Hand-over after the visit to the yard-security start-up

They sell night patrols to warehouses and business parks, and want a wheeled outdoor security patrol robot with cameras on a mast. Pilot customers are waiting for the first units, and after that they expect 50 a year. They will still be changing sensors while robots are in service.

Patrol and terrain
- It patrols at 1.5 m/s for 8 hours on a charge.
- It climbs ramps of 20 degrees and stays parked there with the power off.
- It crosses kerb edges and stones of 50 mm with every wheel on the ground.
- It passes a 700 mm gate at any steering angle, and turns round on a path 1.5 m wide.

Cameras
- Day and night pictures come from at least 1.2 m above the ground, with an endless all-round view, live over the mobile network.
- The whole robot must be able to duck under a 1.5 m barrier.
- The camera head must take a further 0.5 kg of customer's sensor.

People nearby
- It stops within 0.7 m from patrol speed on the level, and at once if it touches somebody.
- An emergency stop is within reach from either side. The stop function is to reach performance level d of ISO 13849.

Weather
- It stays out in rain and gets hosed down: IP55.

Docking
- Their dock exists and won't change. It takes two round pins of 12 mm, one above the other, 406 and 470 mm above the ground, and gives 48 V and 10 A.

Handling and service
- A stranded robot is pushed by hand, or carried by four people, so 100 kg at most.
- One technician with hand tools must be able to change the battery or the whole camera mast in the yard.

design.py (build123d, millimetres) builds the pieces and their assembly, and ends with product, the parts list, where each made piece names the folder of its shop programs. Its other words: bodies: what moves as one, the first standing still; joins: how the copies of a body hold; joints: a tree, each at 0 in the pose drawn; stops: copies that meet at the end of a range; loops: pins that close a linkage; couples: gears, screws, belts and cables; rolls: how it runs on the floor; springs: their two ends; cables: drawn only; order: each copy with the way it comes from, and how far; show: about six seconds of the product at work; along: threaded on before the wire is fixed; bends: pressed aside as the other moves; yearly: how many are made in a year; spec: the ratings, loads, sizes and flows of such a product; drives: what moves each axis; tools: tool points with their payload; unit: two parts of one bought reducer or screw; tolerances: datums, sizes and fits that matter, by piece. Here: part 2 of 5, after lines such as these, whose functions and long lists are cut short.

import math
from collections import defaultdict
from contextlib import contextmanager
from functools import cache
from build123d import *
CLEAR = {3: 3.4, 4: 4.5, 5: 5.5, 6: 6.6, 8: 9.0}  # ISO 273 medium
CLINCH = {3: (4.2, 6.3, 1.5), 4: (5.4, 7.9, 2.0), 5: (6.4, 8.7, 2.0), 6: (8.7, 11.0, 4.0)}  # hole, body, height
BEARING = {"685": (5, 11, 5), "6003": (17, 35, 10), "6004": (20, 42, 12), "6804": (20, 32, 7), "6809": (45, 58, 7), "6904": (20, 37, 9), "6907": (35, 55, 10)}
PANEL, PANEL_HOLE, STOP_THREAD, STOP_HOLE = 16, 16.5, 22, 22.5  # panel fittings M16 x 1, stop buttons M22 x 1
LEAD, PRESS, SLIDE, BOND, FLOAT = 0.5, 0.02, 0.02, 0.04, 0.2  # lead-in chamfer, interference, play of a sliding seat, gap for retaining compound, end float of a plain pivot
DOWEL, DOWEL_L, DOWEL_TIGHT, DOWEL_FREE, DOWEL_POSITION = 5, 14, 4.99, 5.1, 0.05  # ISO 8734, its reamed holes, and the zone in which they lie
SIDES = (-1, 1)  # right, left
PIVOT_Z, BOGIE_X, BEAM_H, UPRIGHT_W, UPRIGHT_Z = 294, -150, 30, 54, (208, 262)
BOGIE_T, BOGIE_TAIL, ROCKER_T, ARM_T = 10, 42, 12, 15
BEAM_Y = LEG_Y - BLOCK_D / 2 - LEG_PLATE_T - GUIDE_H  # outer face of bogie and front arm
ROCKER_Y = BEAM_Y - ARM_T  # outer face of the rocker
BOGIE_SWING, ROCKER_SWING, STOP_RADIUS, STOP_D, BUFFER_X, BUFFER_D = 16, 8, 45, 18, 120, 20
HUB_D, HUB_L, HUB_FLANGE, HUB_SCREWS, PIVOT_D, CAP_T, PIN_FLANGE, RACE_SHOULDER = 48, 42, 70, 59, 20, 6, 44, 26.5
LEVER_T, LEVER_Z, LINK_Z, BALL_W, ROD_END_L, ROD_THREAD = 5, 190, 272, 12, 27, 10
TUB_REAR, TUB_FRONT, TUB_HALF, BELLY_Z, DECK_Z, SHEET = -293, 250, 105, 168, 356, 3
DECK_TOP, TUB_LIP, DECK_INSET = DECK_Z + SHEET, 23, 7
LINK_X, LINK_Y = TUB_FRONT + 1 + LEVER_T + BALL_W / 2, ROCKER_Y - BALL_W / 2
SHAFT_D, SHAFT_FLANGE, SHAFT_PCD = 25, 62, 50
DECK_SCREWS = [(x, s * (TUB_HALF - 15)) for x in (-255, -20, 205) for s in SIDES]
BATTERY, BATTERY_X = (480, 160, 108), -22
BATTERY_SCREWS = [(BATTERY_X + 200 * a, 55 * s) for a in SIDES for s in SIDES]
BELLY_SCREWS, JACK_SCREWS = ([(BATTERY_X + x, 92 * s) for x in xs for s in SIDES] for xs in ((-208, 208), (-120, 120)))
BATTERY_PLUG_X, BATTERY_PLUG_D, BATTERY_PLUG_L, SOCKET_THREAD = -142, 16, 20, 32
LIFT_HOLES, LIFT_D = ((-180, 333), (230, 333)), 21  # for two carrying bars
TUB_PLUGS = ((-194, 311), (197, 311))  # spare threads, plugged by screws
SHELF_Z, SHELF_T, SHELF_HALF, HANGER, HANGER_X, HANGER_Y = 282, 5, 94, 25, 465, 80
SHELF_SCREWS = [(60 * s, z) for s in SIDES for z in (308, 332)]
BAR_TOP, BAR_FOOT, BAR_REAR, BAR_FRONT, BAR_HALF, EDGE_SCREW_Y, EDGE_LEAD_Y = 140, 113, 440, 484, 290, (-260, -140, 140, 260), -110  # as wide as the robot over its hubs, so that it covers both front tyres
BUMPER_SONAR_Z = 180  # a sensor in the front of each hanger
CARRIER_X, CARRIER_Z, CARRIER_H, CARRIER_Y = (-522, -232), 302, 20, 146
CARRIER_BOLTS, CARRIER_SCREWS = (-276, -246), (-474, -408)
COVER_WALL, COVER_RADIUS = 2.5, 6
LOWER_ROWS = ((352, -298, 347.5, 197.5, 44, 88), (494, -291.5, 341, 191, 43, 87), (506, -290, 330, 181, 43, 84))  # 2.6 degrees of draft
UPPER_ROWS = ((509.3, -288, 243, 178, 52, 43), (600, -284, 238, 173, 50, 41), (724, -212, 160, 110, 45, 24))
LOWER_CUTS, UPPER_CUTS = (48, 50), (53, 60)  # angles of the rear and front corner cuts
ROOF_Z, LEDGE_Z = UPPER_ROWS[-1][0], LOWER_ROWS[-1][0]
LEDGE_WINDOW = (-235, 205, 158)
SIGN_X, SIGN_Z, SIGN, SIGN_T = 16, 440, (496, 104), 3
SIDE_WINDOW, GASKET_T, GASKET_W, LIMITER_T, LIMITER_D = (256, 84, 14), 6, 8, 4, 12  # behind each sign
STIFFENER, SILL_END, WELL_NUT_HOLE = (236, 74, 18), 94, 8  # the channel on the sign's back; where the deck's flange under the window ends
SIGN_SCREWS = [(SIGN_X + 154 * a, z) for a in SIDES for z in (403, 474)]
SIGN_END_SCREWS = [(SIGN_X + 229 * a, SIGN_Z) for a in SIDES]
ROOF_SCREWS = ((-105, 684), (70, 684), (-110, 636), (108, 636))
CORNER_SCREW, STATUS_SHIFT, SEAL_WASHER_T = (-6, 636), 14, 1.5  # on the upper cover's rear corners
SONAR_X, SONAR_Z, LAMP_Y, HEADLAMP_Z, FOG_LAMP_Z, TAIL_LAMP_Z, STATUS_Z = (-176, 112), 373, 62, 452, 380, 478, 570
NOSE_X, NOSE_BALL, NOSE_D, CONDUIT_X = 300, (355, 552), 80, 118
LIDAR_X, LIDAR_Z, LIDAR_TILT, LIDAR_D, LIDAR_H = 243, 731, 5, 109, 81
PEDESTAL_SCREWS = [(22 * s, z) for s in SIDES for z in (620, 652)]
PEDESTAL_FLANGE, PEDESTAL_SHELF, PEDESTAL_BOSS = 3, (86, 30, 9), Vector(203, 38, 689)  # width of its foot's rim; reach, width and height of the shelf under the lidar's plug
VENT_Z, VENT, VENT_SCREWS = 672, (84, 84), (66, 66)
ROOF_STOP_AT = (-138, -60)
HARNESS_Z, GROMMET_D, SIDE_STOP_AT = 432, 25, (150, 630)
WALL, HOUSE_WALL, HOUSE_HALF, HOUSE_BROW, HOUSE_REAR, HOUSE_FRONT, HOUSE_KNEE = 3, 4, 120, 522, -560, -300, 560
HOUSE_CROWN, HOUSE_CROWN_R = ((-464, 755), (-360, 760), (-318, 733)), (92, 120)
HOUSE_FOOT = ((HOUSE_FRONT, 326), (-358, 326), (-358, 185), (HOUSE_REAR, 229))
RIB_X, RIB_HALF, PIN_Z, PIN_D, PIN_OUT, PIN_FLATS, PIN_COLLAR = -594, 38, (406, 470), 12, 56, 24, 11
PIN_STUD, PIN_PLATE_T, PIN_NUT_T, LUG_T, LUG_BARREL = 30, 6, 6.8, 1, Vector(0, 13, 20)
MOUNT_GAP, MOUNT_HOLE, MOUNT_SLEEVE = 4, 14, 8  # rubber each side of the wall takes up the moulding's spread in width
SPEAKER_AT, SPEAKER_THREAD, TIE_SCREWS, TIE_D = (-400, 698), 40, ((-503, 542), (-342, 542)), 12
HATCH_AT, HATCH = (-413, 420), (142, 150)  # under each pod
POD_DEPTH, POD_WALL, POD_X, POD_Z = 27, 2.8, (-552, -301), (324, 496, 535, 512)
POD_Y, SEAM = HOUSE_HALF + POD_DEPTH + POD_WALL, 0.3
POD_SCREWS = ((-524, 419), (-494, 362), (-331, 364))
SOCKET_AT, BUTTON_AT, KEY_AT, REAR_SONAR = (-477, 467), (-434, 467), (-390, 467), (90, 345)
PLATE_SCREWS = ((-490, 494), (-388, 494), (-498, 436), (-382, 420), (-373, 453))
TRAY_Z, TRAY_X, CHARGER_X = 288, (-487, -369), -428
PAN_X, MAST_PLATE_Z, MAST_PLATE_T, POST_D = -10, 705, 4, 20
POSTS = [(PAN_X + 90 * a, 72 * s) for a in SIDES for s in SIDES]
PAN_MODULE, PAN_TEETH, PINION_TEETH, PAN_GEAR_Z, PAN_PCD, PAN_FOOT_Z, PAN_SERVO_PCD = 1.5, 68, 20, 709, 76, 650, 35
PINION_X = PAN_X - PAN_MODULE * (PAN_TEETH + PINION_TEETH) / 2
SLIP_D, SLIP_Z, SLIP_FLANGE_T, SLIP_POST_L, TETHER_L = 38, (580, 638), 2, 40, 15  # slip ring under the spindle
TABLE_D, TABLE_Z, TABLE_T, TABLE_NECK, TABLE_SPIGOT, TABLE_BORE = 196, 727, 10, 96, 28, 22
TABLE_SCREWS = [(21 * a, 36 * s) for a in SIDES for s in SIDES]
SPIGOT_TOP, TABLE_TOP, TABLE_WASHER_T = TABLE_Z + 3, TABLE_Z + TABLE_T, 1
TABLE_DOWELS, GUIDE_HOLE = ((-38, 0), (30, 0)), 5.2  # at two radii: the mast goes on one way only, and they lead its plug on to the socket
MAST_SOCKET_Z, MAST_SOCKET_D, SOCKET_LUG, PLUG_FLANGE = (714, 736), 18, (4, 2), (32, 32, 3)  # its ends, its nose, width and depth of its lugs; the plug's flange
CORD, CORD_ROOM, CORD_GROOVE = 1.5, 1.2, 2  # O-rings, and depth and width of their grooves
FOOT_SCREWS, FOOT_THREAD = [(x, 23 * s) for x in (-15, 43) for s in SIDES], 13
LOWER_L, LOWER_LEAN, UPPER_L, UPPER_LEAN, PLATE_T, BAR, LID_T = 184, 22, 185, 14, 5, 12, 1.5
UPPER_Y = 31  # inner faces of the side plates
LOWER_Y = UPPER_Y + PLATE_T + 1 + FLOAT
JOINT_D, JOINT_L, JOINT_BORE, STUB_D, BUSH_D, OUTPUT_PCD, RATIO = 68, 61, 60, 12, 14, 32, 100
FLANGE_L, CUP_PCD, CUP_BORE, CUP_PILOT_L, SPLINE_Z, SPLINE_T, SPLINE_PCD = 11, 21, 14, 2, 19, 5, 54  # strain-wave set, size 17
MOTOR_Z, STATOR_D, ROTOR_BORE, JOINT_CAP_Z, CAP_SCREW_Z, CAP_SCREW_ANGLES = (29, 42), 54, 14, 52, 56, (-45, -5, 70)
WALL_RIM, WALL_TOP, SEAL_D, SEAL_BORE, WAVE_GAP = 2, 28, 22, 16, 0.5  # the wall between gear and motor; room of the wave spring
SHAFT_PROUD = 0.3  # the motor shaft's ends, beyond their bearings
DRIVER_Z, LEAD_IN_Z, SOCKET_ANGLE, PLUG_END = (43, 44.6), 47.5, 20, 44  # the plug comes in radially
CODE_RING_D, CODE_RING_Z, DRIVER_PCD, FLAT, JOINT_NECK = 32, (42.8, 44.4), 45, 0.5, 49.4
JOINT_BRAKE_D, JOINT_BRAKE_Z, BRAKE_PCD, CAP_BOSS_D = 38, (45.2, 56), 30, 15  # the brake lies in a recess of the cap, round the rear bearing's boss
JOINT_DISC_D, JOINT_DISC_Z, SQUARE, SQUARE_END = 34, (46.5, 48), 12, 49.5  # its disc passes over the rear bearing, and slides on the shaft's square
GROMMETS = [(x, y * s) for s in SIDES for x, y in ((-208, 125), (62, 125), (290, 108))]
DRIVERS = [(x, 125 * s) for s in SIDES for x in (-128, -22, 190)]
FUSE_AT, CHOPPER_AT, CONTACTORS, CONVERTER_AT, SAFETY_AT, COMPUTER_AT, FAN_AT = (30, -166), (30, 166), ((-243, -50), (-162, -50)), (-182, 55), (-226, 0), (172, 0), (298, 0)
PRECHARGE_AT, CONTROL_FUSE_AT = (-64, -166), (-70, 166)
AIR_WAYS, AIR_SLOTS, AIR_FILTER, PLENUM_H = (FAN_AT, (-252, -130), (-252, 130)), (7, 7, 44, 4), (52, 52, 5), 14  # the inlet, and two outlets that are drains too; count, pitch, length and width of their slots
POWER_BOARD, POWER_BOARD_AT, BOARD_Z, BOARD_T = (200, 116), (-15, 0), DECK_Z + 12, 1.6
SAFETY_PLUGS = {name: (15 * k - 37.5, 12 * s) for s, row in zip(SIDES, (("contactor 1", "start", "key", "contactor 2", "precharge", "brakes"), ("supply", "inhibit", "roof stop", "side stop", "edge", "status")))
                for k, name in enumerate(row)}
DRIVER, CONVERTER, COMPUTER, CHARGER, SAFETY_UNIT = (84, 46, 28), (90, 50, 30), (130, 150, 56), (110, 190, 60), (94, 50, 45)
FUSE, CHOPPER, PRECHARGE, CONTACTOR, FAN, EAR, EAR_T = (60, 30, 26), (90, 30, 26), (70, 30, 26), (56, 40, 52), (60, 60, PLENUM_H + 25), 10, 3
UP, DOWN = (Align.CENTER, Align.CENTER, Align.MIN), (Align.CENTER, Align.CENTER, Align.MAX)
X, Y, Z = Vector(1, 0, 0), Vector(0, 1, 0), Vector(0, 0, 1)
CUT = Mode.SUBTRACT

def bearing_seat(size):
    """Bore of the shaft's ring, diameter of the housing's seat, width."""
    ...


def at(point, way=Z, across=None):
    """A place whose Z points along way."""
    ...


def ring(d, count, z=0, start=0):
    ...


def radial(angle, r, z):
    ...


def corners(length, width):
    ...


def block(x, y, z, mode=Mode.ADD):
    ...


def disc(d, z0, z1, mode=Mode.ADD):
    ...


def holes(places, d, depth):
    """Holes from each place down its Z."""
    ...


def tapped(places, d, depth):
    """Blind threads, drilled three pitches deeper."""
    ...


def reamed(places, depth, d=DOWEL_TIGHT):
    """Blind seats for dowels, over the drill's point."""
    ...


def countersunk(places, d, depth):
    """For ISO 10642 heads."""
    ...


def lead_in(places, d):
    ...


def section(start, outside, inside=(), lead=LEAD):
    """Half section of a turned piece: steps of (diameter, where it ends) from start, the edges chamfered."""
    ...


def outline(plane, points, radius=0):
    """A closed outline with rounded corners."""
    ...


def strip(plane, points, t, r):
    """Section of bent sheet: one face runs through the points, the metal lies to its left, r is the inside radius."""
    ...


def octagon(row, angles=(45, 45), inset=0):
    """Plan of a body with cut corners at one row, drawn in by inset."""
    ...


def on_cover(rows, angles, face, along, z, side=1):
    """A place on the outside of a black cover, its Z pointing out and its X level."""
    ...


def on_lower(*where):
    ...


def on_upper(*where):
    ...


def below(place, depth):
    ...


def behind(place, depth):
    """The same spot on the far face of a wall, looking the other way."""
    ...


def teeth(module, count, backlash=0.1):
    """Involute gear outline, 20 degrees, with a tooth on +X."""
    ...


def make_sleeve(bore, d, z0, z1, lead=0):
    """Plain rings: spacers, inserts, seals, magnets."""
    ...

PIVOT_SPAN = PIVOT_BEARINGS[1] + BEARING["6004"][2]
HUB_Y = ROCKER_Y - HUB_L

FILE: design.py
def make_bogie_pin():
    beam = BEAM_Y - BOGIE_T - HUB_Y
    with BuildPart() as pin:
        revolve(section(0.5, [(PIVOT_D, PIVOT_SPAN), (RACE_SHOULDER, HUB_L + 1), (PIN_FLANGE, beam), (PIVOT_D - 0.02, beam + BOGIE_T - 0.5)]))
        tapped([at((0, 0, 0.5), -Z), Pos(0, 0, beam + BOGIE_T - 0.5)], 8, 16)
    return pin.part


def make_cross_shaft():
    """Each pivot cap draws the bearings' inner rings and the flange tight against a shoulder."""
    end, shoulder = HUB_Y + PIVOT_SPAN - 0.5, TUB_HALF - SHEET
    with BuildPart() as shaft:
        revolve(section(-end, [(PIVOT_D, -shoulder), (SHAFT_D, shoulder), (PIVOT_D, end)]))
        tapped([at((0, 0, s * end), Z * s) for s in SIDES], 8, 16)
    return shaft.part


def make_shaft_flange():
    with BuildPart() as flange:
        revolve(section(-SHEET, [(32, 0), (SHAFT_FLANGE, 8), (RACE_SHOULDER, HUB_Y - TUB_HALF)], [(PIVOT_D + 0.05, HUB_Y - TUB_HALF)]))
        holes(ring(SHAFT_PCD, 4, 8, 45), 5, 8)
    return flange.part


def make_cross_lever():
    with BuildPart() as lever:
        extrude(outline(Plane.XY, [(-LINK_Y - 10, -9), (0, -17), (LINK_Y + 10, -9), (LINK_Y + 10, 9), (0, 17), (-LINK_Y - 10, 9)], 6), LEVER_T)
        holes([(0, 0, LEVER_T)], BUSH_D, LEVER_T)
        holes([(s * LINK_Y, 0, LEVER_T) for s in SIDES], 5, LEVER_T)
    return lever.part


# ======== Chassis
def make_tub_pan():
    with BuildPart() as pan:
        extrude(strip(Plane.XZ, [(TUB_REAR, DECK_Z), (TUB_REAR, BELLY_Z), (TUB_FRONT, BELLY_Z), (TUB_FRONT, DECK_Z)], SHEET, SHEET), TUB_HALF - SHEET, both=True)
        with BuildSketch(Plane((BATTERY_X, 0, BELLY_Z))):
            RectangleRounded(BATTERY[0] + 4, BATTERY[1] + 4, 8)
        extrude(amount=SHEET, mode=CUT)  # the battery comes out below
        for spots, d in ((BELLY_SCREWS, 5), (JACK_SCREWS, 6)):
            holes([(x, y, BELLY_Z + SHEET) for x, y in spots], CLINCH[d][0], SHEET)
        holes([at((TUB_FRONT, y, z), X) for y, z in SHELF_SCREWS], CLINCH[5][0], SHEET)
        holes([at((TUB_FRONT, 0, LEVER_Z), X)], 8.4, SHEET)
    return pan.part


def make_battery_tray():
    with BuildPart() as tray:
        with BuildSketch(Plane((BATTERY_X, 0, BELLY_Z))):
            RectangleRounded(BATTERY[0] + 40, 2 * (TUB_HALF - SHEET), 8)
        extrude(amount=-SHEET)
        drains = [(BATTERY_X + a * BATTERY[0] / 2, 0) for a in SIDES]
        for spots, d in ((BATTERY_SCREWS + JACK_SCREWS, CLEAR[6]), (BELLY_SCREWS, CLEAR[5]), (drains, 8)):
            holes([(x, y, BELLY_Z) for x, y in spots], d, SHEET)
    return tray.part


def make_tub_side_left():
    with BuildPart() as side:
        extrude(strip(Plane.YZ.offset(TUB_REAR), [(TUB_HALF, BELLY_Z), (TUB_HALF, DECK_Z), (TUB_HALF - TUB_LIP, DECK_Z)], SHEET, SHEET), TUB_FRONT - TUB_REAR)
        for x in ((TUB_REAR, TUB_REAR + 8), (TUB_FRONT - 8, TUB_FRONT)):
            block(x, (0, TUB_HALF), (DECK_Z - 9, DECK_Z), CUT)
        shaft = at((0, TUB_HALF, PIVOT_Z), Y, X)
        holes([shaft], 32.3, SHEET)
        holes([shaft * p for p in ring(SHAFT_PCD, 4, 0, 45)], CLEAR[5], SHEET)
        holes([at((x, TUB_HALF, CARRIER_Z + CARRIER_H / 2), Y) for x in CARRIER_BOLTS], CLEAR[8], SHEET)
        holes([at((x, TUB_HALF, z), Y) for x, z in LIFT_HOLES], LIFT_D, SHEET)
        holes([at((x, TUB_HALF, z), Y) for x, z in TUB_PLUGS], CLINCH[5][0], SHEET)
        holes([(x, y, DECK_Z) for x, y in DECK_SCREWS if y > 0], CLINCH[5][0], SHEET)
    return side.part


def make_tub_side_right():
    return mirror(make_tub_side_left(), Plane.XZ)


def unit_screws(centre, size):
    """Charger and cameras are held from below at two opposite corners."""
    return [(centre[0] + s * (size[0] / 2 - 8), centre[1] + s * (size[1] / 2 - 8)) for s in SIDES]


def camera_foot(size):
    """The part of a camera's underside that is tapped; the zoom block's tail hangs over the tray's bend."""
    return min(size[0] - 12, 60), size[1]


def ear_screws(centre, size):
    """A box on the deck is held from above by an ear at each end, and so comes out by a side window."""
    return [(centre[0] + s * (size[0] + EAR) / 2, centre[1]) for s in SIDES]


def board_holes(size):
    return corners(size[0] - 10, size[1] - 10) + corners(0.3 * size[0], size[1] - 10)


DECK_UNITS = [*[("Wheel driver", p, DRIVER) for p in DRIVERS], *[("Contactor", p, CONTACTOR) for p in CONTACTORS], ("Converter", CONVERTER_AT, CONVERTER), ("Computer", COMPUTER_AT, COMPUTER),
              ("Safety controller", SAFETY_AT, SAFETY_UNIT), ("Main fuse", FUSE_AT, FUSE), ("Control fuse", CONTROL_FUSE_AT, FUSE), ("Precharge unit", PRECHARGE_AT, PRECHARGE),
              ("Brake chopper", CHOPPER_AT, CHOPPER), ("Fan", FAN_AT, FAN)]
UNIT_SCREWS = [p for _, centre, size in DECK_UNITS for p in ear_screws(centre, size)]
BOARD_SCREWS = [(POWER_BOARD_AT[0] + x, POWER_BOARD_AT[1] + y) for x, y in board_holes(POWER_BOARD)]
BUFFER_Y = ROCKER_Y - ROCKER_T / 2


def inner_flank(cover, z):
    """y and z of a cover's inner face."""
    p = below(cover("flank", 0, z), COVER_WALL).position
    return p.Y, p.Z


def at_height(a, b, z):
    return a[0] + (b[0] - a[0]) * (z - a[1]) / (b[1] - a[1]), z


TABS = [(x - 20, x + 20) for x in sorted({x for x, _ in SIGN_SCREWS})]
FLANGES = [(TABS[0][0], SILL_END), TABS[1]]  # the rear tab runs on as a sill, which backs the cover under its window


def tab_reliefs(z, mode):
    wall = inner_flank(on_lower, DECK_Z)[0]
    for start, end in FLANGES:
        for s in SIDES:
            block((start - 3, end + 3), (s * (wall - 10), s * wall), z, mode)


@cache
def make_deck():
    low, high = inner_flank(on_lower, DECK_Z), inner_flank(on_lower, SIGN_SCREWS[1][1] + 10)
    with BuildPart() as deck:
        extrude(octagon((DECK_Z, *LOWER_ROWS[0][1:]), LOWER_CUTS, DECK_INSET), SHEET)
        tab_reliefs((DECK_Z, DECK_TOP), CUT)
        for start, end in FLANGES:
            tab = extrude(strip(Plane.YZ.offset((start + end) / 2), [(low[0] - 15, DECK_Z), at_height(low, high, DECK_Z), high], SHEET, SHEET), (end - start) / 2, both=True)
            mirror(tab, Plane.XZ)
        block((TABS[0][1], TABS[1][0] - 1), (-low[0], low[0]), (SIGN_Z - SIDE_WINDOW[1] / 2 - 1, LEDGE_Z), CUT)
        holes([below(on_lower("flank", x, z, s), COVER_WALL) for x, z in SIGN_SCREWS for s in SIDES], CLINCH[4][0], SHEET)
        for places, d in ((DECK_SCREWS, CLEAR[5]), (POSTS, CLEAR[8]), (GROMMETS, GROMMET_D), ([(BATTERY_PLUG_X, 0)], SOCKET_THREAD + 0.5), ([(BUFFER_X, s * BUFFER_Y + s * 4) for s in SIDES], CLINCH[5][0]),
                          (UNIT_SCREWS, CLINCH[4][0]), (BOARD_SCREWS, CLINCH[3][0])):
            holes([(x, y, DECK_TOP) for x, y in places], d, SHEET)
        count, pitch, *slot = AIR_SLOTS
        with BuildSketch(Plane.XY.offset(DECK_Z)):
            with Locations(*AIR_WAYS), GridLocations(0, pitch, 1, count):
                SlotOverall(*slot)
        extrude(amount=SHEET, mode=CUT)
    return deck.part


def make_deck_seal():
    """Foam round the deck's edge; the lower cover squeezes it from 6 to 4.3."""
    row = (DECK_TOP - 6, *LOWER_ROWS[0][1:])
    with BuildPart() as seal:
        extrude(octagon(row, LOWER_CUTS, DECK_INSET - 6), 6)
        fillet(seal.edges().filter_by(Axis.Z), 6)
        extrude(octagon(row, LOWER_CUTS, DECK_INSET), 6, mode=CUT)
        tab_reliefs((row[0], DECK_TOP), Mode.ADD)
        add(make_deck(), mode=CUT)
        block((TUB_REAR, TUB_FRONT), (-TUB_HALF, TUB_HALF), (row[0], DECK_Z), CUT)
    return seal.part


def make_bumper_shelf():
    with BuildPart() as shelf:
        extrude(strip(Plane.XZ, [(TUB_FRONT, SHELF_SCREWS[1][1] + 12), (TUB_FRONT, SHELF_Z), (HANGER_X + HANGER / 2, SHELF_Z)], SHELF_T, 7.5), SHELF_HALF, both=True)
        holes([at((TUB_FRONT + SHELF_T, y, z), X) for y, z in SHELF_SCREWS], CLEAR[5], SHELF_T)
        holes([(HANGER_X, s * HANGER_Y, SHELF_Z + SHELF_T) for s in SIDES], CLEAR[8], SHELF_T)
    return shelf.part


def make_bumper_hanger():
    with BuildPart() as hanger:
        block((-HANGER / 2, HANGER / 2), (-HANGER / 2, HANGER / 2), (BAR_TOP, SHELF_Z))
        tapped([Pos(0, 0, SHELF_Z), at((0, 0, BAR_TOP), -Z)], 8, 20)
        holes([at((HANGER / 2, 0, BUMPER_SONAR_Z), X)], PANEL, HANGER)
    return hanger.part


EDGE_Z = BAR_FOOT + 9
BUMPER_SONARS = [at((HANGER_X + HANGER / 2, s * HANGER_Y, BUMPER_SONAR_Z), X) for s in SIDES]


def make_bumper_bar():
    with BuildPart() as bar:
        extrude(strip(Plane.XZ, [(BAR_FRONT, BAR_FOOT), (BAR_FRONT, BAR_TOP), (BAR_REAR, BAR_TOP)], SHEET, SHEET), BAR_HALF, both=True)
        holes([(HANGER_X, s * HANGER_Y, BAR_TOP) for s in SIDES], CLEAR[8], SHEET)
        holes([at((BAR_FRONT, y, EDGE_Z), X) for y in EDGE_SCREW_Y], CLEAR[5], SHEET)
        holes([at((BAR_FRONT, EDGE_LEAD_Y, EDGE_Z), X)], 7, SHEET)
    return bar.part


def make_safety_edge():
    with BuildPart() as edge:
        block((BAR_FRONT, BAR_FRONT + 20), (-BAR_HALF, BAR_HALF), (BAR_FOOT, BAR_TOP - 3))
        fillet(edge.edges().filter_by(Axis.Y).group_by(Axis.X)[-1], 5)
        holes([at((BAR_FRONT, y, EDGE_Z), -X) for y in EDGE_SCREW_Y], 5, 11)
    return edge.part


def make_carrier_rail():
    """Carries the white housing; drawn from its inner face on the tub."""
    step, out = HOUSE_HALF + MOUNT_GAP - TUB_HALF, CARRIER_Y - TUB_HALF
    with BuildPart() as rail:
        extrude(outline(Plane.XY.offset(-CARRIER_H / 2), [(CARRIER_X[0], step), (TUB_REAR - 40, step), (TUB_REAR, 0), (CARRIER_X[1], 0), (CARRIER_X[1], out - 16), (TUB_REAR, out - 16), (TUB_REAR - 30, out), (CARRIER_X[0], out)], 3), CARRIER_H)
        holes([at((x, out, 0), Y) for x in CARRIER_BOLTS], CLEAR[8], out)
        holes([at((x, out, 0), Y) for x in CARRIER_SCREWS], CLEAR[5], out)
    return rail.part


def make_post():
    with BuildPart() as post:
        revolve(section(DECK_TOP, [(POST_D, MAST_PLATE_Z - MAST_PLATE_T)], lead=0))
        tapped([Pos(0, 0, MAST_PLATE_Z - MAST_PLATE_T), at((0, 0, DECK_TOP), -Z)], 8, 20)
    return post.part


def make_mast_plate():
    low, high = inner_flank(on_upper, ROOF_SCREWS[2][1] - 14), inner_flank(on_upper, ROOF_SCREWS[0][1])
    knee = at_height(low, high, MAST_PLATE_Z)
    with BuildPart() as plate:
        extrude(strip(Plane.YZ, [low, knee, (-knee[0], knee[1]), (-low[0], low[1])], MAST_PLATE_T, 5), 124, both=True)
        for centre, bore, pcd, d in ((PAN_X, 64.1, PAN_PCD, 4), (PINION_X, 25.1, PAN_SERVO_PCD, 3)):
            holes([(centre, 0, MAST_PLATE_Z)], bore, MAST_PLATE_T)
            holes([Pos(centre, 0) * p for p in ring(pcd, 4, MAST_PLATE_Z, 45)], CLEAR[d], MAST_PLATE_T)
        holes([(x, y, MAST_PLATE_Z) for x, y in POSTS], CLEAR[8], MAST_PLATE_T)
        holes([(CONDUIT_X, 0, MAST_PLATE_Z)], 36, MAST_PLATE_T)
        holes([below(on_upper("flank", x, z, s), COVER_WALL) for x, z in ROOF_SCREWS for s in SIDES], CLINCH[4][0], MAST_PLATE_T)
    return plate.part


def ears(size):
    block((-size[0] / 2 - EAR, size[0] / 2 + EAR), (-10, 10), (0, EAR_T))
    holes([(x, y, EAR_T) for x, y in ear_screws((0, 0), size)], CLEAR[4], EAR_T)


def make_unit(size, sockets, eared=True):
    """A bought box with keyed sockets on top, and two ears or two M4 threads underneath"""
    with BuildPart() as unit:
        Box(*size, align=UP)
        chamfer(unit.edges().filter_by(Axis.Z), 2)
        for x, y in sockets:
            block((x - 6, x + 6), (y - 6, y + 6), (size[2], size[2] + SOCKET_H))
        if eared:
            ears(size)
        else:
            holes([at((x, y, 0), -Z) for x, y in unit_screws((0, 0), size)], 4, 9)
    return unit.part


SOCKET_H = 6
SOCKETS = {"Wheel driver": [(-28, 0), (0, 0), (28, 0)], "Converter": [(-28, 0), (0, 0), (28, 0)], "Contactor": [(-18, 0), (0, 0), (18, 0), (-18, -13), (18, -13)], "Main fuse": [(x, 0) for x in (-21, -7, 7, 21)],
           "Control fuse": [(-20, 0), (0, 0), (20, 0)], "Precharge unit": [(-24, 0), (0, 0), (24, 0)],
           "Computer": [(x, y) for x in (-48, -16, 16, 48) for y in range(-54, 55, 18)], "Charger": [(0, y) for y in (-60, -20, 20, 0, -40, 40)], "Safety controller": list(SAFETY_PLUGS.values()), "Brake chopper": [(-30, 0)]}


def make_fan():
    """On its plenum, which keeps the hub off the inlet's filter."""
    with BuildPart() as fan:
        with BuildSketch():
            RectangleRounded(*FAN[:2], 5)
            Circle(27, mode=CUT)
            Circle(13)
            Rectangle(56, 3)
            Rectangle(3, 56)
        extrude(amount=FAN[2])
        ears(FAN)
        Box(AIR_FILTER[0] + 2, AIR_FILTER[1] + 2, PLENUM_H, align=UP, mode=CUT)
    return fan.part


def make_air_filter():
    with BuildPart() as mat:
        Box(*AIR_FILTER, align=UP)
    return mat.part


def make_battery():
    """Its chamfers find the tub's opening, and its plug then finds the socket under the deck."""
    with BuildPart() as battery:
        Box(*BATTERY, align=UP)
        fillet(battery.edges().filter_by(Axis.Z), 8)
        chamfer(battery.edges().group_by(Axis.Z)[-1], 6)
        with Locations((BATTERY_PLUG_X - BATTERY_X, 0, BATTERY[2])):
            disc(BATTERY_PLUG_D, 0, BATTERY_PLUG_L)
        holes([at((x - BATTERY_X, y, 0), -Z) for x, y in BATTERY_SCREWS], 6, 12)
    return battery.part


def make_battery_socket():
    """Hangs through the deck; its contacts float 3 mm, which is left out"""
    mouth = BELLY_Z + BATTERY[2] + 2 - DECK_TOP
    with BuildPart() as socket:
        revolve(section(mouth, [(SOCKET_THREAD - 2, -14), (SOCKET_THREAD, 0), (40, 4), (22, 14)], [(BATTERY_PLUG_D + 0.1, mouth + BATTERY_PLUG_L - 1), (0, 14)], 0))
        with Locations((0, 0, mouth)):
            Cone(BATTERY_PLUG_D / 2 + 4, BATTERY_PLUG_D / 2, 6, align=UP, mode=CUT)
    return socket.part


def make_power_board():
    with BuildPart() as board:
        with BuildSketch():
            Rectangle(*POWER_BOARD)
            with Locations(*board_holes(POWER_BOARD)):
                Circle(1.6, mode=CUT)
        extrude(amount=BOARD_T)
    return board.part


# ======== Black body
def facets(rows, angles):
    """The planes of a black cover's faces."""
    faces = [("flank", 1), ("flank", -1), ("corner", 1), ("corner", -1), ("cheek", 1), ("cheek", -1), ("front", 1), ("rear", 1)]
    return [Plane(on_cover(rows, angles, face, 0, row[0] + 1, side)) for row in rows[:-1] for face, side in faces] + [Plane.XY.offset(rows[-1][0])]


@cache
def cover_skin(rows, angles, wall=0):
    """The outside of a formed cover with its edges rounded, or, with a wall, the room inside it."""
    foot = rows[0][0]
    with BuildPart() as skin:
        block((-400, 400), (-300, 300), (foot - 20, foot + 300))
        for plane in facets(rows, angles):
            split(bisect_by=plane.offset(-COVER_RADIUS), keep=Keep.BOTTOM)
        offset(amount=COVER_RADIUS - wall, kind=Kind.ARC)
        split(bisect_by=Plane.XY.offset(foot - wall))
    return skin.part


SONARS = [on_lower("flank", x, SONAR_Z, s) for s in SIDES for x in SONAR_X]
HEADLAMPS = [on_lower("front", s * LAMP_Y, HEADLAMP_Z) for s in SIDES]
FOG_LAMPS = [on_lower("front", s * LAMP_Y, FOG_LAMP_Z) for s in SIDES]
TAIL_LAMPS = [on_lower("corner", 0, TAIL_LAMP_Z, s) for s in SIDES]
STATUS_LAMPS = [on_upper("corner", 0, STATUS_Z, s) * Pos(-s * STATUS_SHIFT, 0) for s in SIDES]
CORNER_SCREWS = [on_upper("corner", 0, CORNER_SCREW[1], s) * Pos(-s * CORNER_SCREW[0], 0) for s in SIDES]
STOP_BUTTONS = {"roof stop": Pos(*ROOF_STOP_AT, ROOF_Z), "side stop": on_upper("flank", *SIDE_STOP_AT, 1)}
VENT_PLACE = on_upper("rear", 0, VENT_Z)
LIDAR_PLACE = Pos(LIDAR_X, 0, LIDAR_Z) * Rot(0, LIDAR_TILT, 0)


def make_lower_cover():
    rear, front, half = LEDGE_WINDOW
    with BuildPart() as cover:
        add(cover_skin(LOWER_ROWS, LOWER_CUTS))
        add(cover_skin(LOWER_ROWS, LOWER_CUTS, COVER_WALL), mode=CUT)
        extrude(outline(Plane.XY.offset(LEDGE_Z), [(rear, -half), (front, -half), (front, half), (rear, half)], 45), -COVER_WALL - 1, mode=CUT)
        holes([below(p, -1) for p in SONARS + HEADLAMPS + FOG_LAMPS + TAIL_LAMPS + [Pos(NOSE_X, 0, LEDGE_Z)]], PANEL_HOLE, 5)
        holes([below(on_lower("flank", x, z, s), -1) for x, z in SIGN_SCREWS for s in SIDES], 5.5, 5)
        holes([below(on_lower("flank", x, z, s), -1) for x, z in SIGN_END_SCREWS for s in SIDES], WELL_NUT_HOLE, 5)
        holes([below(on_lower("rear", 0, HARNESS_Z), -1)], GROMMET_D, 5)
        with BuildSketch(Plane.XZ):
            with Locations((SIGN_X, SIGN_Z)):
                RectangleRounded(*SIDE_WINDOW)
        extrude(amount=LOWER_ROWS[0][3], both=True, mode=CUT)
    return cover.part


def make_rim_seal(row, angles, inset, width, height):
    """A foam strip laid round under a cover's rim, at its free height."""
    with BuildPart() as seal:
        extrude(octagon(row, angles, inset), height)
        extrude(octagon(row, angles, inset + width), height, mode=CUT)
    return seal.part


def make_ledge_seal():
    """The upper cover's rim squeezes it from 5 to 3.3."""
    return make_rim_seal((LEDGE_Z, *UPPER_ROWS[0][1:]), UPPER_CUTS, 0.5, 8, 5)


def make_upper_cover():
    with BuildPart() as cover:
        add(cover_skin(UPPER_ROWS, UPPER_CUTS))
        add(cover_skin(UPPER_ROWS, UPPER_CUTS, COVER_WALL), mode=CUT)
        holes([(PAN_X, 0, ROOF_Z)], TABLE_NECK + 6, COVER_WALL + 1)
        holes([below(p, -1) for p in STATUS_LAMPS + [Pos(CONDUIT_X, 0, ROOF_Z)]], PANEL_HOLE, 5)
        holes([below(p, -1) for p in STOP_BUTTONS.values()], STOP_HOLE, 5)
        holes([below(on_upper("flank", x, z, s), -1) for x, z in ROOF_SCREWS for s in SIDES], 5.5, 5)
        holes([below(on_upper("front", y, z), -1) for y, z in PEDESTAL_SCREWS] + [below(p, -1) for p in CORNER_SCREWS] + [VENT_PLACE * Pos(x, y, 1) for x, y in corners(*VENT_SCREWS)], CLEAR[4], 5)
        holes([below(VENT_PLACE, -1)], 50, 5)
    return cover.part


def make_sign():
    with BuildPart() as sign:
        with BuildSketch():
            RectangleRounded(*SIGN, 12)
            with Locations(*[(x - SIGN_X, z - SIGN_Z) for x, z in SIGN_SCREWS + SIGN_END_SCREWS]):
                Circle(CLEAR[4] / 2, mode=CUT)
        extrude(amount=SIGN_T)
    return sign.part


def make_sign_stiffener():
    """Bonded to the sign's back, where it stands in the window; it keeps the sign flat between its screws."""
    length, width, depth = STIFFENER
    with BuildPart() as channel:
        extrude(strip(Plane.YZ, [(width / 2, -depth), (width / 2, 0), (-width / 2, 0), (-width / 2, -depth)], LID_T, LID_T), length / 2, both=True)
    return channel.part


def make_sign_gasket():
    """Stuck to the sign's back. The spacers in its ears limit the squeeze to a third, and a quarter is left at mid-span."""
    length, height, radius = SIDE_WINDOW
    with BuildPart() as gasket:
        with BuildSketch():
            RectangleRounded(length + 2 * GASKET_W, height + 2 * GASKET_W, radius + GASKET_W)
            for x, z in SIGN_SCREWS:
                SlotCenterPoint((0, z - SIGN_Z), (x - SIGN_X, z - SIGN_Z), LIMITER_D + 10)
            RectangleRounded(*SIDE_WINDOW, mode=CUT)
            with Locations(*[(x - SIGN_X, z - SIGN_Z) for x, z in SIGN_SCREWS]):
                Circle(LIMITER_D / 2, mode=CUT)
        extrude(amount=-GASKET_T)
    return gasket.part


def make_well_nut():
    """Its head is the spacer under the sign's end."""
    with BuildPart() as nut:
        revolve(section(-11, [(WELL_NUT_HOLE + 0.5, 0), (LIMITER_D, LIMITER_T)], [(4, -4.5), (4.3, LIMITER_T)], 0))
    return nut.part


BACKING_PLACE, BACKING = behind(on_upper("front", 0, 654), COVER_WALL), (130, 100, 2)


def make_lidar_backing():
    """Spreads the pedestal's load to the edges of the cover's face."""
    with BuildPart() as plate:
        with BuildSketch():
            RectangleRounded(*BACKING[:2], 8)
        extrude(amount=BACKING[2])
        holes([BACKING_PLACE.inverse() * behind(on_upper("front", y, z), COVER_WALL + BACKING[2]) for y, z in PEDESTAL_SCREWS], CLEAR[4], BACKING[2])
    return plate.part


def make_vent_filter():
    with BuildPart() as mat:
        disc(66, 0, 1)
    return mat.part


def make_vent_panel():
    with BuildPart() as panel:
        with BuildSketch():
            RectangleRounded(*VENT, 5)
            with GridLocations(0, 6, 1, 7):
                SlotOverall(40, 2.5, mode=CUT)
            with Locations(*corners(*VENT_SCREWS)):
                Circle(CLEAR[4] / 2, mode=CUT)
        extrude(amount=LID_T)
    return panel.part


PEDESTAL_PLUGS = [at((PEDESTAL_BOSS.X, s * PEDESTAL_BOSS.Y, PEDESTAL_BOSS.Z), Y * s) * Pos(0, 0, 4) for s in SIDES]


def make_lidar_pedestal():
    foot, slope = Plane((232, 0, 606)), Plane(on_upper("front", 0, 636))

    def cone(wall):
        with BuildSketch(Plane(LIDAR_PLACE).offset(-2 * wall)) as top:
            Circle(LIDAR_D / 2 - wall)
        with BuildSketch(foot.offset(wall)) as low:
            Circle(46 - wall)
        return [low.sketch, top.sketch]
    with BuildPart() as room:
        loft(cone(WALL))
        split(bisect_by=slope.offset(9))
    with BuildPart() as rim:
        loft(cone(-PEDESTAL_FLANGE))
        split(bisect_by=slope)
        split(bisect_by=slope.offset(PEDESTAL_FLANGE), keep=Keep.BOTTOM)
    with BuildPart() as pedestal:
        loft(cone(0))
        split(bisect_by=slope)
        add(rim.part)
        add(room.part, mode=CUT)
        reach, width, height = PEDESTAL_SHELF
        extrude(outline(Plane(LIDAR_PLACE * Plane.XZ.location), [(-reach, 0), (-reach, -3), (8 - reach, -height), (4 - LIDAR_D / 2, -height), (4 - LIDAR_D / 2, 0)]), width / 2, both=True)
        with Locations(*PEDESTAL_PLUGS):
            disc(9, -12, 0)
        holes(PEDESTAL_PLUGS, 2.2, 10)
        holes([LIDAR_PLACE], CLEAR[6], 7)
        holes([below(LIDAR_PLACE, 20)], 20, 120)  # way for the driver
        holes([behind(on_upper("front", y, z), 0) for y, z in PEDESTAL_SCREWS], 3.3, 12)
        with Locations(*[LIDAR_PLACE * Pos(0, 44 * s) for s in SIDES]):
            Cylinder(2, 3, align=UP)
    return pedestal.part


LIDAR_PLUG = Vector(-LIDAR_D / 2 - 36, 0, 11)


def make_lidar():
    with BuildPart() as lidar:
        revolve(section(0, [(LIDAR_D, 18), (LIDAR_D - 14, LIDAR_H - 16), (LIDAR_D - 2, LIDAR_H)], lead=2))
        with Locations(at(LIDAR_PLUG, X)):
            disc(18, 0, 24)
            disc(12, 24, 40)
        holes([at((0, 0, 0), -Z)], 6, 10)
        holes([at((0, 44 * s, 0), -Z) for s in SIDES], 4.3, 4)
    return lidar.part


def make_lidar_window():
    return make_sleeve(LIDAR_D - 13, LIDAR_D - 4, 18, LIDAR_H - 16)


def make_fitting(steps, thread=PANEL, tail=14, lead=1.0):
    """A bought panel fitting: its head on z = 0, its threaded tail through the panel."""
    with BuildPart() as fitting:
        revolve(section(0, steps, lead=lead))
        disc(thread, -tail, 0)
    return fitting.part


def make_lamp(d, length):
    with BuildPart() as lamp:
        revolve(section(0, [(d - 12, 6), (d - 3, length - 10), (d, length)], [(0, length - 3), (d - 8, length)], 1))
        disc(PANEL, -14, 0)
    return lamp.part


def make_tail_lamp():
    with BuildPart() as lamp:
        with BuildSketch():
            RectangleRounded(50, 20, 4)
        extrude(amount=4, taper=10)
        disc(PANEL, -14, 0)
    return lamp.part


def make_nose_camera():
    ball = Vector(NOSE_BALL[0] - NOSE_X, 0, NOSE_BALL[1] - LEDGE_Z)
    with BuildPart() as camera:
        revolve(section(-14, [(PANEL, 0), (52, 6)], lead=0))
        extrude(outline(Plane.XZ, [(-20, 6), (26, 6), (50, 14), (24, 44), (-8, 34)], 3), 16, both=True)
        with Locations(ball):
            Sphere(NOSE_D / 2)
        with Locations(at(ball + X * NOSE_D / 2, X)):
            Cone(15, 30, 15, align=DOWN, mode=CUT)
        with Locations(*[at(ball, X) * Rot(0, 0, 15 * k) * Rot(0, 110, 0) * Pos(0, 0, NOSE_D / 2 - 1.5) for k in range(24)]):
            Box(12, 4, 4, align=UP, mode=CUT)  # ribbed band
    return camera.part


CONDUIT_H, CONDUIT_SILL, CONDUIT_BORE, SPOUT_D, SPOUT_L, SPOUT_DIP = 26, 4, 11, 19, 32, 12


def make_conduit_elbow():
    """A hood over the lidar cable's seal, whose top lies level with the sill so that no water stands on it."""
    with BuildPart() as elbow:
        revolve(section(-10, [(PANEL, 0), (27, CONDUIT_H + 22)], lead=0))
        with Locations((0, 0, CONDUIT_H + 22)):
            Sphere(13.5)
        with Locations(at((0, 0, CONDUIT_H + 11), X.rotate(Axis.Y, SPOUT_DIP))):
            disc(SPOUT_D, 0, SPOUT_L)
        disc(CONDUIT_BORE, -10, CONDUIT_SILL, CUT)
        block((-7, SPOUT_L + 4), (-6, 6), (CONDUIT_SILL, CONDUIT_H + 8), CUT)
    return elbow.part

# ======== White housing
@cache
def house_skin():
    knee, crown, brow = (HOUSE_REAR, HOUSE_KNEE), HOUSE_CROWN, (HOUSE_FRONT, HOUSE_BROW)
    with BuildPart() as rib:
        extrude(outline(Plane.XZ, [(RIB_X, 244), (HOUSE_REAR + 20, 236), (HOUSE_REAR + 20, HOUSE_KNEE + 10), (RIB_X, HOUSE_BROW - 6)]), RIB_HALF, both=True)
        fillet(rib.edges(), 7)
    with BuildPart() as body:
        with BuildSketch(Plane.XZ) as view:
            with BuildLine():
                Polyline(*crown, brow, *HOUSE_FOOT, knee, close=True)
            make_face()
            for corner, radius in [*zip(crown, HOUSE_CROWN_R), (brow, 60), *[(p, 11) for p in (crown[2], knee, *HOUSE_FOOT)]]:
                fillet(view.vertices().sort_by_distance(corner)[0], radius)
        extrude(amount=HOUSE_HALF, both=True)
        fillet([e for side in body.faces().filter_by(Axis.Y) for e in side.edges()], 9)
        add(rib.part)
        fillet(body.edges(Select.NEW), 4)
        slope = Plane(Vector(knee[0] + crown[0][0], 0, knee[1] + crown[0][1]) / 2, x_dir=Y, z_dir=(knee[1] - crown[0][1], 0, crown[0][0] - knee[0]))
        with BuildSketch(slope):
            with Locations((0, 12)):
                RectangleRounded(58, 140, 11)
        extrude(amount=-6, taper=40, mode=CUT)  # grip recess
        fillet(body.faces().filter_by(slope).sort_by_distance(slope.origin)[0].edges(), 4)
    return body.part


@cache
def house_room():
    return offset(house_skin(), -HOUSE_WALL, mode=Mode.PRIVATE)


def flank(points, y, sides=SIDES):
    """Places on both flanks, looking out."""
    return [at((x, s * y, z), Y * s, X) for s in sides for x, z in points]


RAIL_SCREWS = [(x, CARRIER_Z + CARRIER_H / 2) for x in CARRIER_SCREWS]
PINS = [at((RIB_X, 0, z), -X, Y) for z in PIN_Z]
REAR_SONARS = [at((HOUSE_REAR, s * REAR_SONAR[0], REAR_SONAR[1]), -X, Y) for s in SIDES]
TRAY_HALF = HOUSE_HALF - HOUSE_WALL - MOUNT_GAP


def make_housing():
    with BuildPart() as housing:
        add(house_skin())
        add(house_room(), mode=CUT)
        with BuildSketch(Plane.XZ):
            with Locations(HATCH_AT):
                RectangleRounded(*HATCH, 12)
        extrude(amount=HOUSE_HALF, both=True, mode=CUT)
        for spots, d in ((POD_SCREWS + TIE_SCREWS, CLEAR[4]), (RAIL_SCREWS, MOUNT_HOLE), ([SPEAKER_AT], SPEAKER_THREAD + 0.5)):
            holes(flank(spots, HOUSE_HALF), d, HOUSE_WALL)
        holes(PINS, 8.4, HOUSE_WALL)
        holes(REAR_SONARS, PANEL_HOLE, HOUSE_WALL)
        holes([at((HOUSE_FRONT, 0, HARNESS_Z), X)], GROMMET_D, HOUSE_WALL)
        holes([(-375, 0, 200)], 6, 20)  # drain
    return housing.part


def make_housing_mount():
    with BuildPart() as mount:
        revolve(section(-HOUSE_WALL - MOUNT_GAP, [(MOUNT_HOLE + 2.5, -HOUSE_WALL), (MOUNT_HOLE + 0.5, 0), (MOUNT_HOLE + 5, MOUNT_GAP)], [(MOUNT_SLEEVE, MOUNT_GAP)], 0))
    return mount.part


def make_housing_tie():
    half = HOUSE_HALF - HOUSE_WALL
    with BuildPart() as tie:
        disc(TIE_D, -half, half)
        tapped([at((0, 0, s * half), Z * s) for s in SIDES], 4, 10)
    return tie.part


def make_speaker():
    with BuildPart() as speaker:
        revolve(section(-22, [(SPEAKER_THREAD, 0), (48, 1.5)], lead=0))
        holes([Pos(0, 0, 1.5)] + ring(12, 6, 1.5) + ring(24, 12, 1.5) + ring(34, 18, 1.5), 3, 4)
    return speaker.part


def make_standoff(length, stud):
    with BuildPart() as standoff:
        with BuildSketch():
            RegularPolygon(4, 6, major_radius=False)
        extrude(amount=length)
        disc(4, -stud, 0)
        holes([(0, 0, length)], 4, 10)
    return standoff.part


def pod_skin(side, wall=0):
    """The outside of a pod, or, with a wall, the room inside it."""
    (rear, front), (foot, low, top, high) = POD_X, POD_Z
    with BuildPart() as pod:
        with BuildSketch(Plane((0, side * (HOUSE_HALF + SEAM), 0), x_dir=X, z_dir=-Y)) as shape:
            with BuildLine():
                Polyline((rear, low), (rear, foot), (front, foot), (front, high))
                ThreePointArc((front, high), ((rear + front) / 2 + 10, top), (rear, low))
            make_face()
            fillet(shape.vertices(), 16)
            if wall:
                offset(amount=-wall)
        extrude(amount=-side * (POD_Y - HOUSE_HALF - SEAM - wall), taper=3)  # draft
        fillet(pod.edges().group_by(Axis.Y)[-1 if side > 0 else 0], 7 - wall)
    return pod.part


def pod(side, *openings):
    with BuildPart() as shell:
        add(pod_skin(side))
        add(pod_skin(side, POD_WALL), mode=CUT)
        for spots, d in ((POD_SCREWS, CLEAR[4]), *openings):
            holes(flank(spots, POD_Y, [side]), d, POD_WALL)
    return shell.part


def make_pod_right():
    return pod(-1, ([SOCKET_AT, BUTTON_AT, KEY_AT], PANEL_HOLE), (PLATE_SCREWS, CLEAR[3]))


def make_pod_left():
    return pod(1)


def make_control_plate():
    with BuildPart() as plate:
        extrude(outline(Plane.XY, [(-506, 428), (-366, 410), (-366, 502), (-500, 502)], 5), SHEET)
        holes([(x, z, SHEET) for x, z in (SOCKET_AT, BUTTON_AT, KEY_AT)], PANEL_HOLE, SHEET)
        holes([(x, z, SHEET) for x, z in PLATE_SCREWS], 3, SHEET)
    return plate.part


def make_charge_socket():
    """With its dust cap hanging on the strap."""
    with BuildPart() as socket:
        with BuildSketch():
            RectangleRounded(28, 28, 3)
        extrude(amount=2.5)
        with Locations(*corners(21, 21)):
            disc(4.5, 2.5, 4)  # the heads of its flange's screws
        revolve(section(-14, [(PANEL, 0), (21, 12)], [(0, 3), (16, 12)], 0))
        block((-2.5, 2.5), (-52, -10), (3.5, 5))
        with Locations((0, -60, 0)):
            disc(27, 1, 13)
    return socket.part


def make_charge_pin():
    with BuildPart() as pin:
        revolve(section(-PIN_STUD, [(8, 0), (27, PIN_COLLAR), (PIN_D, PIN_OUT)], lead=1))
        with BuildSketch():
            Circle(PIN_FLATS)
            RegularPolygon(PIN_FLATS / 2, 6, major_radius=False, mode=CUT)
        extrude(amount=PIN_COLLAR, mode=CUT)
    return pin.part


def make_ring_lug():
    """Clamped between two nuts, so that no plastic lies in the contact."""
    with BuildPart() as lug:
        disc(15, 0, LUG_T)
        block((-3.5, 3.5), (0, LUG_BARREL.Y), (0, LUG_T))
        disc(8.4, 0, LUG_T, CUT)
        with Locations((0, LUG_BARREL.Y)):
            disc(8, 0, LUG_BARREL.Z)
    return lug.part


def make_pin_plate():
    """Backs both charge pins, and keeps them apart electrically"""
    with BuildPart() as plate:
        with BuildSketch():
            RectangleRounded(56, 110, 6)
            with GridLocations(0, PIN_Z[1] - PIN_Z[0], 1, 2):
                Circle(CLEAR[8] / 2, mode=CUT)
        extrude(amount=PIN_PLATE_T)
    return plate.part


def make_rear_tray():
    half, top = TRAY_HALF, CARRIER_Z + CARRIER_H
    with BuildPart() as tray:
        extrude(strip(Plane.YZ.offset(TRAY_X[0]), [(-half, top), (-half, TRAY_Z), (half, TRAY_Z), (half, top)], SHEET, SHEET), TRAY_X[1] - TRAY_X[0])
        holes(flank(RAIL_SCREWS, half), CLINCH[5][0], SHEET)
        holes([(x, y, TRAY_Z + SHEET) for x, y in unit_screws((CHARGER_X, 0), CHARGER)], CLEAR[4], SHEET)
    return tray.part


# ======== Turntable
def make_pan_housing():
    _, seat, width = bearing_seat("6907")
    under = MAST_PLATE_Z - MAST_PLATE_T
    with BuildPart() as housing:
        revolve(section(PAN_FOOT_Z, [(64, under - 8), (86, under), (64, MAST_PLATE_Z)], [(seat, PAN_FOOT_Z + width), (seat - 5, MAST_PLATE_Z - width), (seat, MAST_PLATE_Z)]))
        holes(ring(PAN_PCD, 4, under, 45) + [Pos(0, PAN_PCD / 2, under)], 4, 8)
    return housing.part


def make_pan_spindle():
    bore = BEARING["6907"][0]
    with BuildPart() as spindle:
        revolve(section(PAN_FOOT_Z - 6, [(bore, MAST_PLATE_Z), (41, PAN_GEAR_Z), (TABLE_NECK, TABLE_Z), (TABLE_SPIGOT - 0.06, SPIGOT_TOP)], [(TABLE_BORE, SPIGOT_TOP)]))
        extrude(Pos(0, 0, PAN_GEAR_Z) * teeth(PAN_MODULE, PAN_TEETH), 10)
        disc(TABLE_BORE, PAN_GEAR_Z, TABLE_Z, CUT)
        revolve(section(PAN_FOOT_Z - 1.6, [(bore + 1, PAN_FOOT_Z)], [(33, PAN_FOOT_Z)], 0), mode=CUT)  # DIN 471
        tapped([(x, y, TABLE_Z) for x, y in TABLE_SCREWS], 5, 12)
        reamed([Pos(x, y, TABLE_Z) for x, y in TABLE_DOWELS], DOWEL_L / 2)
        with Locations((0, 0, SPIGOT_TOP)):
            Box(TABLE_SPIGOT, *SOCKET_LUG, align=DOWN, mode=CUT)
    return spindle.part


def make_pan_pinion():
    with BuildPart() as pinion:
        extrude(teeth(PAN_MODULE, PINION_TEETH), 11)
        disc(10, 0, 11, CUT)
        block((0, 6.4), (-1.5, 1.5), (0, 11), CUT)  # DIN 6885 keyway
    return pinion.part


PAN_SERVO_L = 96


def make_pan_servo():
    with BuildPart() as servo:
        revolve(section(-PAN_SERVO_L, [(40, -44), (42, 0), (25, 2)], [(0, -12), (10.1, 2)]))
        holes(ring(PAN_SERVO_PCD, 4, 0, 45), 3, 8)
    return servo.part


def make_pan_output():
    with BuildPart() as shaft:
        revolve(section(-11.9, [(10, 3), (14, 7.5), (10 - BOND, 18.5)], lead=0))
        block((0, 6.2), (-1.48, 1.48), (7.5, 18))
    return shaft.part


def make_slip_ring():
    """Hangs on its rotor; a rubber tether at its arm only keeps it from turning."""
    low, high = SLIP_Z
    with BuildPart() as stator:
        disc(SLIP_D, low, high)
        with BuildSketch(Plane((0, PAN_PCD / 4, high))):
            SlotCenterToCenter(PAN_PCD / 2, 12, rotation=90)
        extrude(amount=-SLIP_FLANGE_T)
        holes([(0, PAN_PCD / 2, high)], CLEAR[4], SLIP_FLANGE_T)
        disc(18.1, low + 10, high, CUT)
    return stator.part


def make_slip_ring_tether():
    with BuildPart() as bobbin:
        revolve(section(-8, [(4, 0), (10, TETHER_L)], [(0, TETHER_L - 5), (4, TETHER_L)], 0))
    return bobbin.part


def make_slip_ring_rotor():
    """Its head is pressed into the spindle's bore, and turns with it."""
    with BuildPart() as rotor:
        revolve(section(SLIP_Z[0] + 10.1, [(18, SLIP_Z[1] + 4), (TABLE_BORE + 0.15, PAN_FOOT_Z + 6)]))
    return rotor.part


def make_mast_socket():
    """The slip ring's leads are clicked into it above the spindle; then it is pressed down until its lugs seat in the spigot's slot."""
    low, high = MAST_SOCKET_Z
    with BuildPart() as socket:
        revolve(section(low, [(TABLE_BORE - 0.5, TABLE_Z - 4), (TABLE_BORE + 0.15, TABLE_Z - 1), (TABLE_BORE - 0.5, SPIGOT_TOP), (MAST_SOCKET_D, high)]))
        with Locations((0, 0, SPIGOT_TOP)):
            Box(TABLE_SPIGOT - 2, SOCKET_LUG[0] - 0.1, SOCKET_LUG[1], align=DOWN)
    return socket.part


PLUG_SEAL_Z, PLUG_TOP = TABLE_TOP - 3.5, TABLE_TOP + PLUG_FLANGE[2]


def make_mast_plug():
    """Stops the table's hole. Its potted flange stands proud of the table, shut in and clocked by the foot's channel, so that no water lies on it."""
    with BuildPart() as plug:
        revolve(section(SPIGOT_TOP + 0.3, [(TABLE_SPIGOT - 0.1, TABLE_TOP + 1)], [(MAST_SOCKET_D + 0.3, MAST_SOCKET_Z[1] + 0.3), (0, TABLE_TOP + 1)]))
        revolve(section(PLUG_SEAL_Z - CORD_GROOVE / 2, [(TABLE_SPIGOT, PLUG_SEAL_Z + CORD_GROOVE / 2)], [(TABLE_SPIGOT - 2 * CORD_ROOM, PLUG_SEAL_Z + CORD_GROOVE / 2)], 0), mode=CUT)
        with Locations((0, 0, TABLE_TOP)):
            Box(*PLUG_FLANGE, align=UP)
    return plug.part


def make_turntable():
    with BuildPart() as table:
        disc(TABLE_D, 0, TABLE_T)
        holes([(0, 0, TABLE_T)], TABLE_SPIGOT, TABLE_T)
        lead_in([(0, 0, TABLE_T)], TABLE_SPIGOT)
        reamed([at((x, y, 0), -Z) for x, y in TABLE_DOWELS], DOWEL_L / 2 + 0.3, GUIDE_HOLE)
        holes([(x, y, TABLE_T) for x, y in TABLE_SCREWS], CLEAR[5], TABLE_T)
        countersunk([at((x - PAN_X, y, 0), -Z) for x, y in FOOT_SCREWS], 6, TABLE_T)
    return table.part


# ======== Joint drive
def joint_frame(clock=0):
    """From a joint's middle to its output face, Z into the drive; clock turns it about its axis."""
    return at((0, -UPPER_Y, 0), Y, X.rotate(Axis.Y, -clock))


def lead_frame(tag):
    """Its X points out along the drive's plug."""
    return joint_frame(LEAD_ANGLE[tag])


def drive_seats(tag, wall=6):
    """Bores a housing for the drive; wall is what the plug's hole passes."""
    frame, (_, seat, width) = joint_frame(CLOCK[tag]), bearing_seat("6809")
    with Locations(frame):
        disc(seat, 0, 2 + width, CUT)
        disc(JOINT_NECK, 0, JOINT_L, CUT)
        disc(JOINT_BORE, SPLINE_Z, JOINT_L, CUT)
        disc(JOINT_BORE + 1, JOINT_CAP_Z, JOINT_L, CUT)
    lead_in([frame * Pos(0, 0, JOINT_L)], JOINT_BORE + 1)
    lead_in([behind(frame, -1)], seat)
    holes([frame * p for p in ring(SPLINE_PCD, 6, SPLINE_Z)], 3, SPLINE_Z - 2 - width)
    countersunk([frame * radial(a, JOINT_D / 2, CAP_SCREW_Z) for a in CAP_SCREW_ANGLES], 3, 5)
    holes([lead_frame(tag) * radial(0, JOINT_BORE / 2 - 2 + wall, LEAD_IN_Z)], 8, wall)


def make_output_flange():
    """Its pilot centres the flexspline, and is turned in one chucking with both bearings' seats."""
    bore, (_, seat, width), end = BEARING["6809"][0], BEARING["685"], FLANGE_L + CUP_PILOT_L
    with BuildPart() as flange:
        revolve(section(UPPER_Y - LOWER_Y - PLATE_T, [(STUB_D - 0.02, 0), (bore + 3.5, 2), (bore, FLANGE_L), (CUP_BORE, end)], [(0, FLANGE_L - width - 1), (8.5, FLANGE_L - width), (seat + SLIDE, end)]))
        holes(ring(OUTPUT_PCD, 4, FLANGE_L, 45), 5, FLANGE_L)
        holes(ring(CUP_PCD, 6, FLANGE_L), 4, FLANGE_L)
    return flange.part


def make_flexspline():
    with BuildPart() as cup:
        revolve(section(FLANGE_L, [(29, FLANGE_L + 1), (43.6, SPLINE_Z + SPLINE_T)], [(CUP_BORE + 0.01, FLANGE_L + 2.5), (42.4, SPLINE_Z + SPLINE_T)], 0))
        holes(ring(CUP_PCD, 6, FLANGE_L + 2.5), CLEAR[4], 2.5)
    return cup.part


def make_circular_spline():
    with BuildPart() as spline:
        revolve(section(SPLINE_Z, [(JOINT_BORE - 0.02, SPLINE_Z + SPLINE_T)], [(44, SPLINE_Z + SPLINE_T)], 0.3))
        holes(ring(SPLINE_PCD, 6, SPLINE_Z + SPLINE_T), CLEAR[3], SPLINE_T)
    return spline.part


def make_motor_shaft():
    """Both bearings are pressed on at the bench; each end stands proud of its bearing, and takes the anvil."""
    bore, _, width = BEARING["685"]
    start, end = FLANGE_L - width - SHAFT_PROUD, JOINT_CAP_Z + width + SHAFT_PROUD
    with BuildPart() as shaft:
        revolve(section(start, [(bore, FLANGE_L), (6.8, SPLINE_Z), (10 - BOND, SPLINE_Z + SPLINE_T), (SEAL_BORE, MOTOR_Z[0] + 1), (ROTOR_BORE - BOND, SQUARE_END), (6.8, JOINT_CAP_Z), (bore, end)], lead=0.3))
        block((5 - FLAT - BOND / 2, 10), (-10, 10), (SPLINE_Z, SPLINE_Z + SPLINE_T), CUT)
        with BuildSketch(Plane.XY.offset(CODE_RING_Z[1])):
            Circle(SQUARE)
            Rectangle(SQUARE, SQUARE, mode=CUT)
        extrude(amount=SQUARE_END - CODE_RING_Z[1], mode=CUT)
    return shaft.part


def make_joint_code_ring():
    """Its hub seats on the magnet ring."""
    with BuildPart() as code:
        revolve(section(MOTOR_Z[1] - 1, [(ROTOR_BORE + 4, CODE_RING_Z[0]), (CODE_RING_D, CODE_RING_Z[1])], [(ROTOR_BORE, CODE_RING_Z[1])], 0))
    return code.part


def make_gear_wall():
    """Lies on the circular spline under its screws, and with its shaft seal keeps the grease in the gear."""
    low = SPLINE_Z + SPLINE_T
    with BuildPart() as wall:
        revolve(section(low, [(JOINT_BORE - 0.04, low + WALL_RIM), (SEAL_D + 7, WALL_TOP)], [(46, low + 0.4), (SEAL_BORE + 2, WALL_TOP - 3), (SEAL_D, WALL_TOP)], 0.3))
        holes(ring(SPLINE_PCD, 6, low + WALL_RIM), CLEAR[3], WALL_RIM)
    return wall.part


def make_joint_stator():
    low, high = MOTOR_Z
    with BuildPart() as stator:
        revolve(section(low, [(STATOR_D - 4, low + 2), (STATOR_D - 0.05, high - 2), (STATOR_D - 4, high)], [(36, low + 2), (34, high - 2), (36, high)], 0))
    return stator.part


def make_joint_brake():
    """Coil body, armature and counter-plate in one case, which holds the air gap and the springs' thrust; the rotor's rear bearing passes through its bore."""
    (front, back), (low, high), bore = JOINT_BRAKE_Z, JOINT_DISC_Z, CAP_BOSS_D + 0.4
    with BuildPart() as brake:
        revolve(section(front, [(JOINT_BRAKE_D, back)], [(bore, low - 0.1), (JOINT_DISC_D + 1, high + 0.1), (bore, back)], 0))
        holes(ring(BRAKE_PCD, 2, back, 90), 3, 5)
    return brake.part


def make_joint_brake_disc():
    with BuildPart() as rotor:
        with BuildSketch(Plane.XY.offset(JOINT_DISC_Z[0])):
            Circle(JOINT_DISC_D / 2)
            Rectangle(SQUARE + 0.1, SQUARE + 0.1, mode=CUT)
        extrude(amount=JOINT_DISC_Z[1] - JOINT_DISC_Z[0])
    return rotor.part


def make_joint_driver():
    """Its read head faces the track on the code ring's rim across 0.5 mm."""
    low, high = DRIVER_Z
    with BuildPart() as driver:
        revolve(section(low, [(STATOR_D - 3, high)], [(35, high)], 0))
        block((-20, -CODE_RING_D / 2 - 0.5), (-3, 3), (low - 0.4, high + 0.2))  # read head
        with Locations(*ring(DRIVER_PCD, 2, 0, 90)):
            disc(5, high, JOINT_CAP_Z)
        with Locations(Rot(0, 0, 140), Rot(0, 0, 215)):
            block((20, 25), (-3, 3), (high, high + 1.4))
        with Locations(Rot(0, 0, SOCKET_ANGLE)):
            block((19.5, 25), (-4, 4), (high, JOINT_CAP_Z - 1))
        holes([radial(SOCKET_ANGLE, 26, LEAD_IN_Z)], 5, 5.5)
        with Locations(Rot(0, 0, -25)):
            block((22, 27), (-5, 5), (low, high), CUT)  # for the phases
        holes(ring(DRIVER_PCD, 2, JOINT_CAP_Z, 90), 3, 7)
    return driver.part


def make_drive_plug():
    """Goes in from outside, through housing and cap, and its soft jacket, 1.5 thick on a hard core, grips and seals the housing's 8 mm hole."""
    with BuildPart() as plug:
        revolve(section(21, [(5, JOINT_BORE / 2 + 0.5), (8.5, JOINT_D / 2 + 2), (6.5, PLUG_END)], lead=0.3))
    return plug.part


CAP_FACE = JOINT_L - FLOAT
